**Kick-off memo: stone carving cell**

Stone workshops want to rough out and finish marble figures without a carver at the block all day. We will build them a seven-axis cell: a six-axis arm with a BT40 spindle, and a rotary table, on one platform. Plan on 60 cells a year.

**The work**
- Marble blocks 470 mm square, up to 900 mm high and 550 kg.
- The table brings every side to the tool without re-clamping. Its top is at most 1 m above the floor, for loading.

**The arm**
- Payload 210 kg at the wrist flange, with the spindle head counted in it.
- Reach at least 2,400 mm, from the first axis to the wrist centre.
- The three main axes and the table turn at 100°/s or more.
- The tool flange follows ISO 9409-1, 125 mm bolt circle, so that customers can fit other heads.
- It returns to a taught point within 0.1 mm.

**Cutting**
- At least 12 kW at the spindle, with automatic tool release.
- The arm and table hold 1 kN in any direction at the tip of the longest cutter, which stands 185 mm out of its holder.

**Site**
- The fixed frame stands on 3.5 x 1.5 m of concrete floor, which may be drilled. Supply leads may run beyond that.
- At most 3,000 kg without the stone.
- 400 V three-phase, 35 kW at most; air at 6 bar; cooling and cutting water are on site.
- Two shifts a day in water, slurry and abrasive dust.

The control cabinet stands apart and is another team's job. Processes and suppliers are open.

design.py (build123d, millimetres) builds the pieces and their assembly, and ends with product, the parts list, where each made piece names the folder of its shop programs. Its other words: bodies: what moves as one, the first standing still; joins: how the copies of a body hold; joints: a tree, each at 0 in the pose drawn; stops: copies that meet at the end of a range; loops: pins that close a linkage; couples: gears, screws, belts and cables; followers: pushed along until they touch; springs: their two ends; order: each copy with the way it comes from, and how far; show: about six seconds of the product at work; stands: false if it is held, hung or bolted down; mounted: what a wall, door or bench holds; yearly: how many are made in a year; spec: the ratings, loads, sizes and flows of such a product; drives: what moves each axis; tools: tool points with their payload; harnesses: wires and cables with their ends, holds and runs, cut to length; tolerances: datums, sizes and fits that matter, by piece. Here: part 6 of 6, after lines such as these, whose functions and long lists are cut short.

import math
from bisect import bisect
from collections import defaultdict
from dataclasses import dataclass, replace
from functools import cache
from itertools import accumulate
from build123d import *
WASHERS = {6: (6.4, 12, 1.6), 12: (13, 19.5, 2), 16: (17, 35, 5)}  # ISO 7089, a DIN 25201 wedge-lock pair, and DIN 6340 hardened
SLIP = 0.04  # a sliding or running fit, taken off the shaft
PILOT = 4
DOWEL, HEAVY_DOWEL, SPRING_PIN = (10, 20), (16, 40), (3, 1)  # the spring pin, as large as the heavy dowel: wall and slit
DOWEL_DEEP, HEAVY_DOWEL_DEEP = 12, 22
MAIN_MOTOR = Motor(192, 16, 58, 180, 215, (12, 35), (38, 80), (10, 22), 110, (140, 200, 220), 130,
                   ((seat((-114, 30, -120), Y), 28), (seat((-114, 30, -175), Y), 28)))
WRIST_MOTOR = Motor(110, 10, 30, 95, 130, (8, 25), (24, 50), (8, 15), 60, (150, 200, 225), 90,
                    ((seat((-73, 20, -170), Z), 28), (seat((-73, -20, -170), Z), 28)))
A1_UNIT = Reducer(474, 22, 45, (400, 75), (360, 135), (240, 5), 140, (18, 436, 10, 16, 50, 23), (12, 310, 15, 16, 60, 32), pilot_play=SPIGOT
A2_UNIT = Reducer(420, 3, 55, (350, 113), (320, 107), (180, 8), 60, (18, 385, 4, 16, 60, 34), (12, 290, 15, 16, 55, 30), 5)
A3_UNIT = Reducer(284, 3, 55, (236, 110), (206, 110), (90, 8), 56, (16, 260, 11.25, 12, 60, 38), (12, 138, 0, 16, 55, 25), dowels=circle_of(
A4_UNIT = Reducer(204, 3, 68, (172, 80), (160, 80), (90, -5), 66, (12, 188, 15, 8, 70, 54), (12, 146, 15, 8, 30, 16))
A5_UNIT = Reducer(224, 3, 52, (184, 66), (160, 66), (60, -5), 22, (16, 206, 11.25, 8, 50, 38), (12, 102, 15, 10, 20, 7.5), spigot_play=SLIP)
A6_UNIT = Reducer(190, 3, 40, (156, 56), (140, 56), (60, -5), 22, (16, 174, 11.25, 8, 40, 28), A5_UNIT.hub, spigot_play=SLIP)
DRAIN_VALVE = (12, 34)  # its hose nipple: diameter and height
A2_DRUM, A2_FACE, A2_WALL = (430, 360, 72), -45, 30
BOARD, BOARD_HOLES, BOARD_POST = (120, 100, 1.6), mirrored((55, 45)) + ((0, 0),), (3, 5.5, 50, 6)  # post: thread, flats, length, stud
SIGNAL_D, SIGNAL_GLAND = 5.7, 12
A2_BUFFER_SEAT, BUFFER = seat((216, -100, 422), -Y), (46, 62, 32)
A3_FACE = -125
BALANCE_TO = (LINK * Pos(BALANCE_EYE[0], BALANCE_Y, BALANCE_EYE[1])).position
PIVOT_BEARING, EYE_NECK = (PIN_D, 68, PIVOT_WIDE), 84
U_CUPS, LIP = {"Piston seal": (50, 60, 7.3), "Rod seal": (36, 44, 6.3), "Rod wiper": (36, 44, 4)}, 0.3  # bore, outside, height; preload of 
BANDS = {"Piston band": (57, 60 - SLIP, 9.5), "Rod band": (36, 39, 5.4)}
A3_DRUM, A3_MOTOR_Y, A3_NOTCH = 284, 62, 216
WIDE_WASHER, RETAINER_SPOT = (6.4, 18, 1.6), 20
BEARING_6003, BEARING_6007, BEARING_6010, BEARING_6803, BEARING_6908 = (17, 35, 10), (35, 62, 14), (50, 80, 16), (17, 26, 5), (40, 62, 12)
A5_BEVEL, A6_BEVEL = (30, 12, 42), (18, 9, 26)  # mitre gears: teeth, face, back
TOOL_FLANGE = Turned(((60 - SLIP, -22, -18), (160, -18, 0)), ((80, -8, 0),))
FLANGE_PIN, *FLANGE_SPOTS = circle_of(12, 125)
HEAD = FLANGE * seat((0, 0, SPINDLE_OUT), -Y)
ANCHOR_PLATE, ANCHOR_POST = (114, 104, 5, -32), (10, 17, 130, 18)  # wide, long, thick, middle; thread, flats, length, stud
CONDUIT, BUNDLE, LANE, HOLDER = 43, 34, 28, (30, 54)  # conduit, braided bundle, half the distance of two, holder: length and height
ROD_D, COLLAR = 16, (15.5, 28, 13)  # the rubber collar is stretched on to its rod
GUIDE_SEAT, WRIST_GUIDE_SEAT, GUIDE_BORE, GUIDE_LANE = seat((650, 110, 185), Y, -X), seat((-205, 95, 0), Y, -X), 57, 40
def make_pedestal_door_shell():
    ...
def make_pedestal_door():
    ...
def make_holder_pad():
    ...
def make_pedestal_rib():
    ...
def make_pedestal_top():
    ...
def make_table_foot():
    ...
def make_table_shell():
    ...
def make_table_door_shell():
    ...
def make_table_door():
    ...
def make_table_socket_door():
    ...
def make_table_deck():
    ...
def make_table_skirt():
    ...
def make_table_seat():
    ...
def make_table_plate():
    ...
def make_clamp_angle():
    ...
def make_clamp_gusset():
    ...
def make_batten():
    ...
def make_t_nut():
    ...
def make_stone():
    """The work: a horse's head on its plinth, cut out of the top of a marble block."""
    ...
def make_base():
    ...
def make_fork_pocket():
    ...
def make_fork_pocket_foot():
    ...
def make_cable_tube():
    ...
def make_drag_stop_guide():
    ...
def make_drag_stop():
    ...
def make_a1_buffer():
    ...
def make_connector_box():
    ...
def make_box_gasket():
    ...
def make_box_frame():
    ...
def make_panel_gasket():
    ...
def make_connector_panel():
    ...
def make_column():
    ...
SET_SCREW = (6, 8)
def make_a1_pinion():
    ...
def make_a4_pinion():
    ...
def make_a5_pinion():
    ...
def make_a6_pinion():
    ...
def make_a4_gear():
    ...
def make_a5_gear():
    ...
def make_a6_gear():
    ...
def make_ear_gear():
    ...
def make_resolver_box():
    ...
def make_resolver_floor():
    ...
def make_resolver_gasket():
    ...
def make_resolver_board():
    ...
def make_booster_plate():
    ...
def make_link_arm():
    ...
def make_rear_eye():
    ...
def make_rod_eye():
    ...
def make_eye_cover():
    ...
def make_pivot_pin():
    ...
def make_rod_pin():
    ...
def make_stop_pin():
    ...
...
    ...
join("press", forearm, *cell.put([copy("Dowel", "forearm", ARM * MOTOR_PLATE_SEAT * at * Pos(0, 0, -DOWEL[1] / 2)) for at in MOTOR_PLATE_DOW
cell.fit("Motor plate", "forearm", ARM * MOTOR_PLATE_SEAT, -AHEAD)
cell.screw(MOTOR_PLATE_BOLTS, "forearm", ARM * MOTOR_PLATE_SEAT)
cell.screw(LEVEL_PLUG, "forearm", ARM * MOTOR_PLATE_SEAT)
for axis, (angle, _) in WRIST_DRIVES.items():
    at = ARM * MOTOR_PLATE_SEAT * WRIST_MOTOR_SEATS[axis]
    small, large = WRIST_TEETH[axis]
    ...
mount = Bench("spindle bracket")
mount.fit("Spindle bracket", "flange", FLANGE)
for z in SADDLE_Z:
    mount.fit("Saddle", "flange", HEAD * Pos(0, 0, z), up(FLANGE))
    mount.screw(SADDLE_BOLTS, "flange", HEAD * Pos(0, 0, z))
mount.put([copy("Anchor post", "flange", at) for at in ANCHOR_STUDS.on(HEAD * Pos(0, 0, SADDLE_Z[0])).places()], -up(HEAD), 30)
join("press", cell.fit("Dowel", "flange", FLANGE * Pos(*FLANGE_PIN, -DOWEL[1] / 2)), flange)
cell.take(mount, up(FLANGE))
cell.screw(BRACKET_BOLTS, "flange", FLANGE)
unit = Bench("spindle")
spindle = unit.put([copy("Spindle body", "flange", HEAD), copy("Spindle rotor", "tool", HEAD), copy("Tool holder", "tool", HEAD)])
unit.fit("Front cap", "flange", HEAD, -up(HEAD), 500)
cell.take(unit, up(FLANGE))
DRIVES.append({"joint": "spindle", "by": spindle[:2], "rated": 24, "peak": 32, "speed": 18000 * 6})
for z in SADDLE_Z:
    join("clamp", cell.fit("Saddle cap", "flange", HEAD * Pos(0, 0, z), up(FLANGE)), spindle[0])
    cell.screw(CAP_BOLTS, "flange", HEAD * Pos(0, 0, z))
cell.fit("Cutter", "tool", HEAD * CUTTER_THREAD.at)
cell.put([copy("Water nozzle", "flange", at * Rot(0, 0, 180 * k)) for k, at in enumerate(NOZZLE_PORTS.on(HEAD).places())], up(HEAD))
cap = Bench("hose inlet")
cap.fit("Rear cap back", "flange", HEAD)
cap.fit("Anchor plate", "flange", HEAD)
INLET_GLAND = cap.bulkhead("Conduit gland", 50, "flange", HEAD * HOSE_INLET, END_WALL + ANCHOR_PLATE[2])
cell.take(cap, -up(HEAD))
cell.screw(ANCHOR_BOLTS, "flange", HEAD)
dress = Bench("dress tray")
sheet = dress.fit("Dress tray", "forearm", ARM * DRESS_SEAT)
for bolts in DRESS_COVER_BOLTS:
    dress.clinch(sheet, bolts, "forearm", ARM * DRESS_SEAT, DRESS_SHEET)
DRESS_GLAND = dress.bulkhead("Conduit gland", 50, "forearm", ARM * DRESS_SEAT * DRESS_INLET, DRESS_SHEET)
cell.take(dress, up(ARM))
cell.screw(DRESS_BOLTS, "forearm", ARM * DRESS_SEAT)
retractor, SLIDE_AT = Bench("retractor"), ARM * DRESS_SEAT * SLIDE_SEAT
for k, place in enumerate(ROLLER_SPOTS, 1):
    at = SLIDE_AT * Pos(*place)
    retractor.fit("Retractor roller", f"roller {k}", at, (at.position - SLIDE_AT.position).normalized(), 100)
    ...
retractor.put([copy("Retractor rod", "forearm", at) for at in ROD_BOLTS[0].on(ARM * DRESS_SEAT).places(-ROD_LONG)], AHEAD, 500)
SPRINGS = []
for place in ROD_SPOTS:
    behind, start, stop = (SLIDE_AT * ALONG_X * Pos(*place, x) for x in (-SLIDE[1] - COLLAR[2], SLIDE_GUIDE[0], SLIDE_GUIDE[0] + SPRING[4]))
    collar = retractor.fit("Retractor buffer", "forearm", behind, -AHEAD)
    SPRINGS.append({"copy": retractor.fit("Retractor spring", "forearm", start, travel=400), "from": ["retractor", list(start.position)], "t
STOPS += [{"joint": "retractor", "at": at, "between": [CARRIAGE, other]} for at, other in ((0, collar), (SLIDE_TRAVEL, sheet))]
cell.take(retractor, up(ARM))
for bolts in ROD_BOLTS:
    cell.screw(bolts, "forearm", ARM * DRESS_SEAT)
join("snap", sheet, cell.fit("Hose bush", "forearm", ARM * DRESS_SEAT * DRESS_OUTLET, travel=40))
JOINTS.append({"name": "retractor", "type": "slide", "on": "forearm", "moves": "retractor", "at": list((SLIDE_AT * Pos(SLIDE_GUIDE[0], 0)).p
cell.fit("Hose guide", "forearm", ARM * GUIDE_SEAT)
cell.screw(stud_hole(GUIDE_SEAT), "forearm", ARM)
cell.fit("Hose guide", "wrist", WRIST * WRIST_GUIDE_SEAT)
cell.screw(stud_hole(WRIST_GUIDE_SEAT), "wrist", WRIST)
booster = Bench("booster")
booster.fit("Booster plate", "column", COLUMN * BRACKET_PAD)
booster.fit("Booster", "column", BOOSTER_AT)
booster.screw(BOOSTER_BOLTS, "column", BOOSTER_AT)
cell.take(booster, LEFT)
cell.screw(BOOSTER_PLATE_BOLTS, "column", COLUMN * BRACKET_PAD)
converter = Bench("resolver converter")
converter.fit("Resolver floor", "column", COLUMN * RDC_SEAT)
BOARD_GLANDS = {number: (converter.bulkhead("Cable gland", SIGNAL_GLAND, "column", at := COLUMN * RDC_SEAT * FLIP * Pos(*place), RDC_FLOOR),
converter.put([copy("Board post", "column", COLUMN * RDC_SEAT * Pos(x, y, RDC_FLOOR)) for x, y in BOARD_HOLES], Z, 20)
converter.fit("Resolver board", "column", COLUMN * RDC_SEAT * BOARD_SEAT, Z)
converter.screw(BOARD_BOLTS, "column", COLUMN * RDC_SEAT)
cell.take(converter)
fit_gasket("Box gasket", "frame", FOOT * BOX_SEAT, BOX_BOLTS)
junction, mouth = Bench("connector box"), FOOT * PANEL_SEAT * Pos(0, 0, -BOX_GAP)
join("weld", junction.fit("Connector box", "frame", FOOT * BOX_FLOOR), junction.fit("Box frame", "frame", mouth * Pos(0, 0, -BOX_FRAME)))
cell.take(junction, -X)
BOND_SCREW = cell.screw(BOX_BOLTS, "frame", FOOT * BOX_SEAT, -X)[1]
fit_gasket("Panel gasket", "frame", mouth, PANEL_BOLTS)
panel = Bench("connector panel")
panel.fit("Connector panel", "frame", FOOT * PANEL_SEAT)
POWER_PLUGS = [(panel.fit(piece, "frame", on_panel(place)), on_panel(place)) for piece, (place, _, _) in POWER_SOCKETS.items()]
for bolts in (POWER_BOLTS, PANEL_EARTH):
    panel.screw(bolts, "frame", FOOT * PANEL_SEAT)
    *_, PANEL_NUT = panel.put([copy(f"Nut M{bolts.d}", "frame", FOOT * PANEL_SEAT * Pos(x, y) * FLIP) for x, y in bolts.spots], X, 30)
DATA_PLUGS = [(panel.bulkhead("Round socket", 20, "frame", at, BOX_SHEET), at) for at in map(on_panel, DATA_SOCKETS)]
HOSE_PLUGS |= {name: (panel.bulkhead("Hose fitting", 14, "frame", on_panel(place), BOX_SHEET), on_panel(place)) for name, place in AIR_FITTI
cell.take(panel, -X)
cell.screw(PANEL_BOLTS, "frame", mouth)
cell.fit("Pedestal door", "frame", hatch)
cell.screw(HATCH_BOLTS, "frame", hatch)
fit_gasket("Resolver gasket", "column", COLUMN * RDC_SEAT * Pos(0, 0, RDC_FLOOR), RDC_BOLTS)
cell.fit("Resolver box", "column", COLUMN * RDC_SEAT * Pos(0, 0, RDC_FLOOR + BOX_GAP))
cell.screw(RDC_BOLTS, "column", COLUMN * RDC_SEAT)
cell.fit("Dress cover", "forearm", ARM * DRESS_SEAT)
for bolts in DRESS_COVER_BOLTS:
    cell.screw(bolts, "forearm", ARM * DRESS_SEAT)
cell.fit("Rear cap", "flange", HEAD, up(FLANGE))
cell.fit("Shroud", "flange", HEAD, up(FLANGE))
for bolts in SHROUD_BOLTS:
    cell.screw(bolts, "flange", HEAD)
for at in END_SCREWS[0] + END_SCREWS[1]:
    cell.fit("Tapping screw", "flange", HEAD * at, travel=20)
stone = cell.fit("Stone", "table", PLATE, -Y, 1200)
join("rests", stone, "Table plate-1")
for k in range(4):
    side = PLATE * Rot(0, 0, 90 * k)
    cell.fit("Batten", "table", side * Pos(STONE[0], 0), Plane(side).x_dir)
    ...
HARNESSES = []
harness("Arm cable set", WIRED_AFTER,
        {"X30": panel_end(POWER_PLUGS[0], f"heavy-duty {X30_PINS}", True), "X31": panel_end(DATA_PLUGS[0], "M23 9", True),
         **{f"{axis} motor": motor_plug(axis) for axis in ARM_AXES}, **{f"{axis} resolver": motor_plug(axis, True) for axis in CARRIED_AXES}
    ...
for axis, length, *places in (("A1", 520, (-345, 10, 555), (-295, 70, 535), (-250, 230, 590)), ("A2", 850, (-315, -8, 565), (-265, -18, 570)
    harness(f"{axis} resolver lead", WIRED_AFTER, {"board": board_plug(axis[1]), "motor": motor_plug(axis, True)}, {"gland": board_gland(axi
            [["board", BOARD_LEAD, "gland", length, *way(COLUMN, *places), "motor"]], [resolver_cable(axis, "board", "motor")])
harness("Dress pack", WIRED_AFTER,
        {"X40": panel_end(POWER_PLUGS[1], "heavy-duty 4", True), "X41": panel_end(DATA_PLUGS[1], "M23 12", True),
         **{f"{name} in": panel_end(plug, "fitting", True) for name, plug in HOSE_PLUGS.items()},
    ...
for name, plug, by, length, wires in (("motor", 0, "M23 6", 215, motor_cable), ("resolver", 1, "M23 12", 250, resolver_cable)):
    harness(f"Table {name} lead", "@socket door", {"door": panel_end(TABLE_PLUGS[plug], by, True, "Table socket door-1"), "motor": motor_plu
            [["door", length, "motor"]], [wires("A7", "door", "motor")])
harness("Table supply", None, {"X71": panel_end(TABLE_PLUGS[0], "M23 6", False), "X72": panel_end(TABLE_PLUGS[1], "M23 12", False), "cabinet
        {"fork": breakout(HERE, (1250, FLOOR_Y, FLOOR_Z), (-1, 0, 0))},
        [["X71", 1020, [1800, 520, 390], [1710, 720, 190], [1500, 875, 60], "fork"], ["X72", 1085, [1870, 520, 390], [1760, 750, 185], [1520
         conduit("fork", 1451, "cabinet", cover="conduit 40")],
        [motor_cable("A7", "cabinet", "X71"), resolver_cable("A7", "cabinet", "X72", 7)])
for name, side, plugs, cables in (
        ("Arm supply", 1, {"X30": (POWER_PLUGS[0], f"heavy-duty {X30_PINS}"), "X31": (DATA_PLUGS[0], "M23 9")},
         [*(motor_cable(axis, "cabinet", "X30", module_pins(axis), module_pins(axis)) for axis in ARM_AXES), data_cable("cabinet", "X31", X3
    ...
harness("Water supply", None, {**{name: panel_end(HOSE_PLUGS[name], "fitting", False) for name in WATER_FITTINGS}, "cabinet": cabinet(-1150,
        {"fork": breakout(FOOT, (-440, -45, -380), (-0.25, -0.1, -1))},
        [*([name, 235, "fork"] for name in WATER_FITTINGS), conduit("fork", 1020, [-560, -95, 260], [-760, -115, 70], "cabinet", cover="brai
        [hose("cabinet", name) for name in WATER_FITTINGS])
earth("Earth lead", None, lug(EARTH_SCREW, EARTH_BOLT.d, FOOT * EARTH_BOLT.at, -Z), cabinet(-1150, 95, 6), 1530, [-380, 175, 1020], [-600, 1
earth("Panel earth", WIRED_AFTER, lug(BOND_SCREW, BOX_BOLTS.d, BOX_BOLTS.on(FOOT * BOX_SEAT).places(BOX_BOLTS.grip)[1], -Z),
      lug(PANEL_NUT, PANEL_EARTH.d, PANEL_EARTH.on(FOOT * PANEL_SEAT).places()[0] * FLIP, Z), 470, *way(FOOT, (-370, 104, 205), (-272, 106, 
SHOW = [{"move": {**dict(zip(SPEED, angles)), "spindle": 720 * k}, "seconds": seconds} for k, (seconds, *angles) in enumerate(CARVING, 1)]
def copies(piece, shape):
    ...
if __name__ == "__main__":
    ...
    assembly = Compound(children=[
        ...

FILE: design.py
        *copies("Pedestal door shell", make_pedestal_door_shell()),  # Pedestal door shell
        *copies("Pedestal door", make_pedestal_door()),  # Pedestal door
        *copies("Holder pad", make_holder_pad()),  # Holder pad
        *copies("Pedestal top", make_pedestal_top()),  # Pedestal top
        *copies("Pedestal rib", make_pedestal_rib()),  # Pedestal rib
        *copies("Hex bolt M20x40", hex_bolt(20, 40)),  # Hex bolt M20x40
        *copies("Table foot", make_table_foot()),  # Table foot
        *copies("Table door shell", make_table_door_shell()),  # Table door shell
        *copies("Table shell", make_table_shell()),  # Table shell
        *copies("Table deck", make_table_deck()),  # Table deck
        *copies("Table seat", make_table_seat()),  # Table seat
        *copies("Table skirt", make_table_skirt()),  # Table skirt
        *copies("Table plate", make_table_plate()),  # Table plate
        *copies("Large reducer case", reducer_case(A2_UNIT)),  # Large reducer case
        *copies("Large reducer carrier", reducer_carrier(A2_UNIT, (-108, 10))),  # Large reducer carrier
        *copies("Large reducer input", input_gear(A2_UNIT, A2_WALL)),  # Large reducer input
        *copies("Cap screw M16x60", cap_screw(16, 60)),  # Cap screw M16x60
        *copies("Oil plug", set_screw(10, 10)),  # Oil plug
        *copies("Drain valve", port_fitting(*DRAIN_VALVE)),  # Drain valve
        *copies("Cap screw M16x55", cap_screw(16, 55)),  # Cap screw M16x55
        *copies("Main motor stator", motor_stator(MAIN_MOTOR)),  # Main motor stator
        *copies("Main motor brake", motor_brake(MAIN_MOTOR)),  # Main motor brake
        *copies("Main motor resolver", motor_resolver(MAIN_MOTOR)),  # Main motor resolver
        *copies("Main motor rotor", motor_rotor(MAIN_MOTOR)),  # Main motor rotor
        *copies("Cap screw M12x35", cap_screw(12, 35)),  # Cap screw M12x35
        *copies("Hex bolt M20x35", hex_bolt(20, 35)),  # Hex bolt M20x35
        *copies("Table socket door", make_table_socket_door()),  # Table socket door
        *copies("Round socket", bulkhead(20, 26, 28, 12)),  # Round socket
        *copies("Lock nut M20", nut(20)),  # Lock nut M20
        *copies("Button screw M6x10", button_screw(6, 10)),  # Button screw M6x10
        *copies("Table door", make_table_door()),  # Table door
        *copies("Column", make_column()),  # Column
        *copies("A1 shaft seal", shaft_seal("A1 shaft seal")),  # A1 shaft seal
        *copies("A1 reducer case", reducer_case(A1_UNIT)),  # A1 reducer case
        *copies("A1 reducer carrier", reducer_carrier(A1_UNIT, (-140, 10))),  # A1 reducer carrier
        *copies("A1 centre gear", make_a1_centre_gear()),  # A1 centre gear
        *copies("Cap screw M16x50", cap_screw(16, 50)),  # Cap screw M16x50
        *copies("Base", make_base()),  # Base
        *copies("Cable tube", make_cable_tube()),  # Cable tube
        *copies("Drag stop guide", make_drag_stop_guide()),  # Drag stop guide
        *copies("Drag stop", make_drag_stop()),  # Drag stop
        *copies("A1 buffer", make_a1_buffer()),  # A1 buffer
        *copies("Cap screw M10x45", cap_screw(10, 45)),  # Cap screw M10x45
        *copies("Cap screw M8x20", cap_screw(8, 20)),  # Cap screw M8x20
        *copies("Cap screw M8x16", cap_screw(8, 16)),  # Cap screw M8x16
        *copies("Bundle holder", holder((-LANE, LANE), bundle=BUNDLE)),  # Bundle holder
        *copies("Cap screw M10x70", cap_screw(10, 70)),  # Cap screw M10x70
        *copies("Twin holder", holder((-LANE, LANE))),  # Twin holder
        *copies("Stop pin", make_stop_pin()),  # Stop pin
        *copies("Stop buffer", sleeve(*BUFFER)),  # Stop buffer
        *copies("Hex bolt M24x60", hex_bolt(24, 60)),  # Hex bolt M24x60
        *copies("Fork pocket foot", make_fork_pocket_foot()),  # Fork pocket foot
        *copies("Fork pocket", make_fork_pocket()),  # Fork pocket
        *copies("Hex bolt M16x45", hex_bolt(16, 45)),  # Hex bolt M16x45
        *copies("A1 pinion", make_a1_pinion()),  # A1 pinion
        *copies("Set screw", set_screw(*SET_SCREW)),  # Set screw
        *copies("Link arm", make_link_arm()),  # Link arm
        *copies("A3 reducer case", reducer_case(A3_UNIT)),  # A3 reducer case
        *copies("A3 reducer carrier", reducer_carrier(A3_UNIT, (-103, 10))),  # A3 reducer carrier
        *copies("A3 reducer input", input_gear(A3_UNIT, A3_MOTOR_Y - A3_FACE)),  # A3 reducer input
        *copies("Cap screw M12x60", cap_screw(12, 60)),  # Cap screw M12x60
        *copies("Piston rod", make_piston_rod()),  # Piston rod
        *copies("Neck seal", o_ring(*O_RINGS["Neck seal"])),  # Neck seal
        *copies("Piston", make_piston()),  # Piston
        *copies("Piston seal", u_cup(*U_CUPS["Piston seal"])),  # Piston seal
        *copies("Piston band", guide_band(*BANDS["Piston band"])),  # Piston band
        *copies("Barrel seal", o_ring(*O_RINGS["Barrel seal"])),  # Barrel seal
        *copies("Gland", make_gland()),  # Gland
        *copies("Rod seal", u_cup(*U_CUPS["Rod seal"])),  # Rod seal
        *copies("Rod wiper", u_cup(*U_CUPS["Rod wiper"])),  # Rod wiper
        *copies("Rod band", guide_band(*BANDS["Rod band"])),  # Rod band
        *copies("Gland seal", o_ring(*O_RINGS["Gland seal"])),  # Gland seal
        *copies("Manifold", make_manifold()),  # Manifold
        *copies("Barrel", make_barrel()),  # Barrel
        *copies("End plug", make_end_plug()),  # End plug
        *copies("Breather", make_breather()),  # Breather
        *copies("Pressure gauge", port_fitting(40, 30)),  # Pressure gauge
        *copies("Filling valve", port_fitting(14, 24)),  # Filling valve
        *copies("Port plug", port_fitting(17, 9)),  # Port plug
        *copies("Rear eye", make_rear_eye()),  # Rear eye
        *copies("Bearing 5008 inner ring", bearing_ring(PIVOT_BEARING, True)),  # Bearing 5008 inner ring
        *copies("Bearing 5008 outer ring", bearing_ring(PIVOT_BEARING, False)),  # Bearing 5008 outer ring
        *copies("Rod eye", make_rod_eye()),  # Rod eye
        *copies("Pivot pin", make_pivot_pin()),  # Pivot pin
        *copies("Rod pin", make_rod_pin()),  # Rod pin
        *copies("Washer M12", sleeve(*WASHERS[12])),  # Washer M12
        *copies("Cap screw M12x140", cap_screw(12, 140)),  # Cap screw M12x140
        *copies("Cap screw M6x12", cap_screw(6, 12)),  # Cap screw M6x12
        *copies("Accumulator", make_accumulator()),  # Accumulator
        *copies("Eye cover", make_eye_cover()),  # Eye cover
        *copies("Cap screw M6x16", cap_screw(6, 16)),  # Cap screw M6x16
        *copies("Forearm", make_forearm()),  # Forearm
        *copies("Washer M16", sleeve(*WASHERS[16])),  # Washer M16
        *copies("Single holder", holder((LANE,))),  # Single holder
        *copies("A5 shaft", make_a5_shaft()),  # A5 shaft
        *copies("A5 pinion shaft", make_a5_pinion_shaft()),  # A5 pinion shaft
        *copies("A5 steady ring", make_a5_steady_ring()),  # A5 steady ring
        *copies("A6 shaft", make_a6_shaft()),  # A6 shaft
        *copies("A6 pinion shaft", make_a6_pinion_shaft()),  # A6 pinion shaft
        *copies("Bearing 6803 inner ring", bearing_ring(BEARING_6803, True)),  # Bearing 6803 inner ring
        *copies("Bearing 6803 outer ring", bearing_ring(BEARING_6803, False)),  # Bearing 6803 outer ring
        *copies("Tube seal 17", shaft_seal("Tube seal 17")),  # Tube seal 17
        *copies("Tube seal 35", shaft_seal("Tube seal 35")),  # Tube seal 35
        *copies("Cartridge seal", shaft_seal("Cartridge seal")),  # Cartridge seal
        *copies("A4 shaft seal", shaft_seal("A4 shaft seal")),  # A4 shaft seal
        *copies("Needle bearing 40", needle_bearing(40)),  # Needle bearing 40
        *copies("Needle bearing 17", needle_bearing(17)),  # Needle bearing 17
        *copies("Key", make_key()),  # Key
        *copies("Pinion cartridge", make_pinion_cartridge()),  # Pinion cartridge
        *copies("Bearing 6007 inner ring", bearing_ring(BEARING_6007, True)),  # Bearing 6007 inner ring
        *copies("Bearing 6007 outer ring", bearing_ring(BEARING_6007, False)),  # Bearing 6007 outer ring
        *copies("A5 bevel pinion", bevel_gear(A5_BEVEL, 32, 31.5, 43, 51)),  # A5 bevel pinion
        *copies("Circlip 32", circlip(32)),  # Circlip 32
        *copies("A6 bevel gear", bevel_gear(A6_BEVEL, 15, 15, 22, 28)),  # A6 bevel gear
        *copies("Circlip 15", circlip(15)),  # Circlip 15
        *copies("Wrist body", make_wrist_body()),  # Wrist body
        *copies("A5 buffer", make_a5_buffer()),  # A5 buffer
        *copies("Cap screw M8x50", cap_screw(8, 50)),  # Cap screw M8x50
        *copies("A5 shaft seal", shaft_seal("A5 shaft seal")),  # A5 shaft seal
        *copies("Bearing 6010 inner ring", bearing_ring(BEARING_6010, True)),  # Bearing 6010 inner ring
        *copies("Bearing 6010 outer ring", bearing_ring(BEARING_6010, False)),  # Bearing 6010 outer ring
        *copies("Wide washer M6", sleeve(*WIDE_WASHER)),  # Wide washer M6
        *copies("A5 reducer case", reducer_case(A5_UNIT)),  # A5 reducer case
        *copies("A5 reducer carrier", reducer_carrier(A5_UNIT, (-70, 10))),  # A5 reducer carrier
        *copies("A5 reducer input", hand_input_shaft(A5_UNIT, "A5")),  # A5 reducer input
        *copies("A5 bevel wheel", bevel_gear(A5_BEVEL, 15, 38, 43, 51)),  # A5 bevel wheel
        *copies("Cap screw M8x40", cap_screw(8, 40)),  # Cap screw M8x40
        *copies("Swing housing", make_swing_housing()),  # Swing housing
        *copies("Dowel", dowel(*DOWEL)),  # Dowel
        *copies("Heavy dowel", dowel(*HEAVY_DOWEL)),  # Heavy dowel
        *copies("Spring pin", make_spring_pin()),  # Spring pin
        *copies("Drive cheek", make_drive_cheek()),  # Drive cheek
        *copies("Cap screw M10x20", cap_screw(10, 20)),  # Cap screw M10x20
        *copies("Cheek cover", make_cheek_cover()),  # Cheek cover
        *copies("Button screw M5x16", button_screw(5, 16)),  # Button screw M5x16
        *copies("Trunnion", make_trunnion()),  # Trunnion
        *copies("V-ring", make_v_ring()),  # V-ring
        *copies("Cross shaft", make_cross_shaft()),  # Cross shaft
        *copies("Bearing 6003 inner ring", bearing_ring(BEARING_6003, True)),  # Bearing 6003 inner ring
        *copies("Bearing 6003 outer ring", bearing_ring(BEARING_6003, False)),  # Bearing 6003 outer ring
        *copies("Cap screw M5x16", cap_screw(5, 16)),  # Cap screw M5x16
        *copies("Ear gear", make_ear_gear()),  # Ear gear
        *copies("Ear cover", make_ear_cover()),  # Ear cover
        *copies("A6 reducer case", reducer_case(A6_UNIT)),  # A6 reducer case
        *copies("A6 reducer carrier", reducer_carrier(A6_UNIT, (-70, 10))),  # A6 reducer carrier
        *copies("A6 reducer input", hand_input_shaft(A6_UNIT, "A6")),  # A6 reducer input
        *copies("Tool flange", make_tool_flange()),  # Tool flange
        *copies("A4 reducer case", reducer_case(A4_UNIT)),  # A4 reducer case
        *copies("A4 reducer carrier", reducer_carrier(A4_UNIT, (-90, 10))),  # A4 reducer carrier
        *copies("A4 input sleeve", make_a4_input_sleeve()),  # A4 input sleeve
        *copies("Cap screw M8x30", cap_screw(8, 30)),  # Cap screw M8x30
        *copies("A4 shaft", make_a4_shaft()),  # A4 shaft
        *copies("Needle bearing 35", needle_bearing(35)),  # Needle bearing 35
        *copies("Cap screw M8x70", cap_screw(8, 70)),  # Cap screw M8x70
        *copies("A4 gear", make_a4_gear()),  # A4 gear
        *copies("Circlip 50", circlip(50)),  # Circlip 50
        *copies("A5 gear", make_a5_gear()),  # A5 gear
        *copies("A6 gear", make_a6_gear()),  # A6 gear
        *copies("Bearing 6908 inner ring", bearing_ring(BEARING_6908, True)),  # Bearing 6908 inner ring
        *copies("Bearing 6908 outer ring", bearing_ring(BEARING_6908, False)),  # Bearing 6908 outer ring
        *copies("Motor plate", make_motor_plate()),  # Motor plate
        *copies("Cap screw M10x25", cap_screw(10, 25)),  # Cap screw M10x25
        *copies("Wrist motor stator", motor_stator(WRIST_MOTOR)),  # Wrist motor stator
        *copies("Wrist motor brake", motor_brake(WRIST_MOTOR)),  # Wrist motor brake
        *copies("Wrist motor resolver", motor_resolver(WRIST_MOTOR)),  # Wrist motor resolver
        *copies("Wrist motor rotor", motor_rotor(WRIST_MOTOR)),  # Wrist motor rotor
        *copies("A4 pinion", make_a4_pinion()),  # A4 pinion
        *copies("Cap screw M8x25", cap_screw(8, 25)),  # Cap screw M8x25
        *copies("A5 pinion", make_a5_pinion()),  # A5 pinion
        *copies("A6 pinion", make_a6_pinion()),  # A6 pinion
        *copies("Spindle bracket", make_spindle_bracket()),  # Spindle bracket
        *copies("Saddle", make_saddle()),  # Saddle
        *copies("Cap screw M10x30", cap_screw(10, 30)),  # Cap screw M10x30
        *copies("Spindle body", make_spindle_body()),  # Spindle body
        *copies("Spindle rotor", make_spindle_rotor()),  # Spindle rotor
        *copies("Tool holder", make_tool_holder()),  # Tool holder
        *copies("Saddle cap", make_saddle_cap()),  # Saddle cap
        *copies("Cap screw M10x50", cap_screw(10, 50)),  # Cap screw M10x50
        *copies("Cutter", make_cutter()),  # Cutter
        *copies("Water nozzle", make_water_nozzle()),  # Water nozzle
        *copies("Front cap", make_front_cap()),  # Front cap
        *copies("Rear cap", make_rear_cap()),  # Rear cap
        *copies("Rear cap back", make_rear_cap_back()),  # Rear cap back
        *copies("Conduit gland", bulkhead(50, 56, 30, 16, CONDUIT)),  # Conduit gland
        *copies("Lock nut M50", nut(50)),  # Lock nut M50
        *copies("Dress tray", make_dress_tray()),  # Dress tray
        *copies("Clinch nut", make_clinch_nut()),  # Clinch nut
        *copies("Hose bush", make_hose_bush()),  # Hose bush
        *copies("Hose guide", holder((GUIDE_LANE,), GUIDE_BORE)),  # Hose guide
        *copies("Booster plate", make_booster_plate()),  # Booster plate
        *copies("Booster", make_booster()),  # Booster
        *copies("Box gasket", make_box_gasket()),  # Box gasket
        *copies("Washer M6", sleeve(*WASHERS[6])),  # Washer M6
        *copies("Connector box", make_connector_box()),  # Connector box
        *copies("Connector panel", make_connector_panel()),  # Connector panel

        *copies("Motor socket", heavy_socket("Motor socket")),  # Motor socket
        *copies("Power socket", heavy_socket("Power socket")),  # Power socket
        *copies("Spare bay cover", make_spare_bay_cover()),  # Spare bay cover
        *copies("Box frame", make_box_frame()),  # Box frame
        *copies("Panel gasket", make_panel_gasket()),  # Panel gasket
        *copies("Nut M6", nut(6, 5.2)),  # Nut M6
        *copies("Cap screw M4x12", cap_screw(4, 12)),  # Cap screw M4x12
        *copies("Nut M4", nut(4, 3.2)),  # Nut M4
        *copies("Hose fitting", bulkhead(14, 16, 24, 16, 6)),  # Hose fitting
        *copies("Lock nut M14", nut(14)),  # Lock nut M14
        *copies("Button screw M6x12", button_screw(6, 12)),  # Button screw M6x12
        *copies("Resolver box", make_resolver_box()),  # Resolver box
        *copies("Resolver board", make_resolver_board()),  # Resolver board
        *copies("Tapping screw", make_tapping_screw()),  # Tapping screw
        *copies("Cap screw M6x25", cap_screw(6, 25)),  # Cap screw M6x25
        *copies("Resolver floor", make_resolver_floor()),  # Resolver floor
        *copies("Resolver gasket", make_resolver_gasket()),  # Resolver gasket
        *copies("Cable gland", bulkhead(SIGNAL_GLAND, 13, 20, 9, SIGNAL_D)),  # Cable gland
        *copies("Lock nut M12", nut(SIGNAL_GLAND)),  # Lock nut M12
        *copies("Board post", post(*BOARD_POST)),  # Board post
        *copies("Cap screw M3x6", cap_screw(3, 6)),  # Cap screw M3x6
        *copies("Anchor post", post(*ANCHOR_POST)),  # Anchor post
        *copies("Anchor plate", make_anchor_plate()),  # Anchor plate
        *copies("Retractor rod", make_retractor_rod()),  # Retractor rod
        *copies("Retractor slide", make_retractor_slide()),  # Retractor slide
        *copies("Retractor roller", make_retractor_roller()),  # Retractor roller
        *copies("Shoulder screw", make_shoulder_screw()),  # Shoulder screw
        *copies("Lock nut M6", make_lock_nut()),  # Lock nut M6
        *copies("Retractor spring", make_retractor_spring()),  # Retractor spring
        *copies("Retractor buffer", sleeve(*COLLAR)),  # Retractor buffer
        *copies("Dress cover", make_dress_cover()),  # Dress cover
        *copies("Shroud", make_shroud()),  # Shroud
        *copies("Stone", make_stone()),  # Stone
        *copies("Batten", make_batten()),  # Batten
        *copies("T-nut", make_t_nut()),  # T-nut
        *copies("Clamp angle", make_clamp_angle()),  # Clamp angle
        *copies("Clamp gusset", make_clamp_gusset()),  # Clamp gusset
        *copies("Hex bolt M20x50", hex_bolt(20, 50)),  # Hex bolt M20x50
        *copies("Hex bolt M16x50", hex_bolt(16, 50)),  # Hex bolt M16x50
    ])


def pin_to_register(side, play):
    """ISO 9409-1 locates by a register and one pin: the register and the pin's hole, on that side of the face, are held close to each other."""
    register = [(TOOL_FLANGE.inside[0][0] - play) / 2, 0, -PILOT / 2]
    return {"datums": [[0, 70, 0], register], "features": [{"at": register, "position": 0.03}, {"at": [*FLANGE_PIN, side * DOWEL_DEEP / 2], "d": DOWEL[0], "position": 0.02}]}


product = {
    "name": "Seven-axis stone carving robot cell",
    "yearly": 60,
    "pieces": PIECES,
    "bodies": BODIES,
    "joins": JOINS,
    "joints": JOINTS,
    "stops": STOPS,
    "followers": FOLLOWERS,
    "springs": SPRINGS,
    "couples": COUPLES,
    "loops": [{"between": ["rod", "link"], "at": list(BALANCE_TO), "axis": list(LEFT)}],
    "drives": DRIVES,
    "tools": [{"on": "Tool flange-1", "at": list(HEAD.position), "payload_kg": 210}],
    "stands": False,
    "mounted": ANCHORED,
    "tolerances": {"together": [["Forearm", "Motor plate"], ["Swing housing", "Drive cheek"]],
                   "Tool flange": pin_to_register(-1, 0), "Spindle bracket": pin_to_register(1, SLIP)},
    "order": ORDER,
    "harnesses": HARNESSES,
    "show": SHOW,
    "spec": {"grams": 2600000, "volts": 400, "watts": 35000, "flows": [OIL_FLOW]},
}
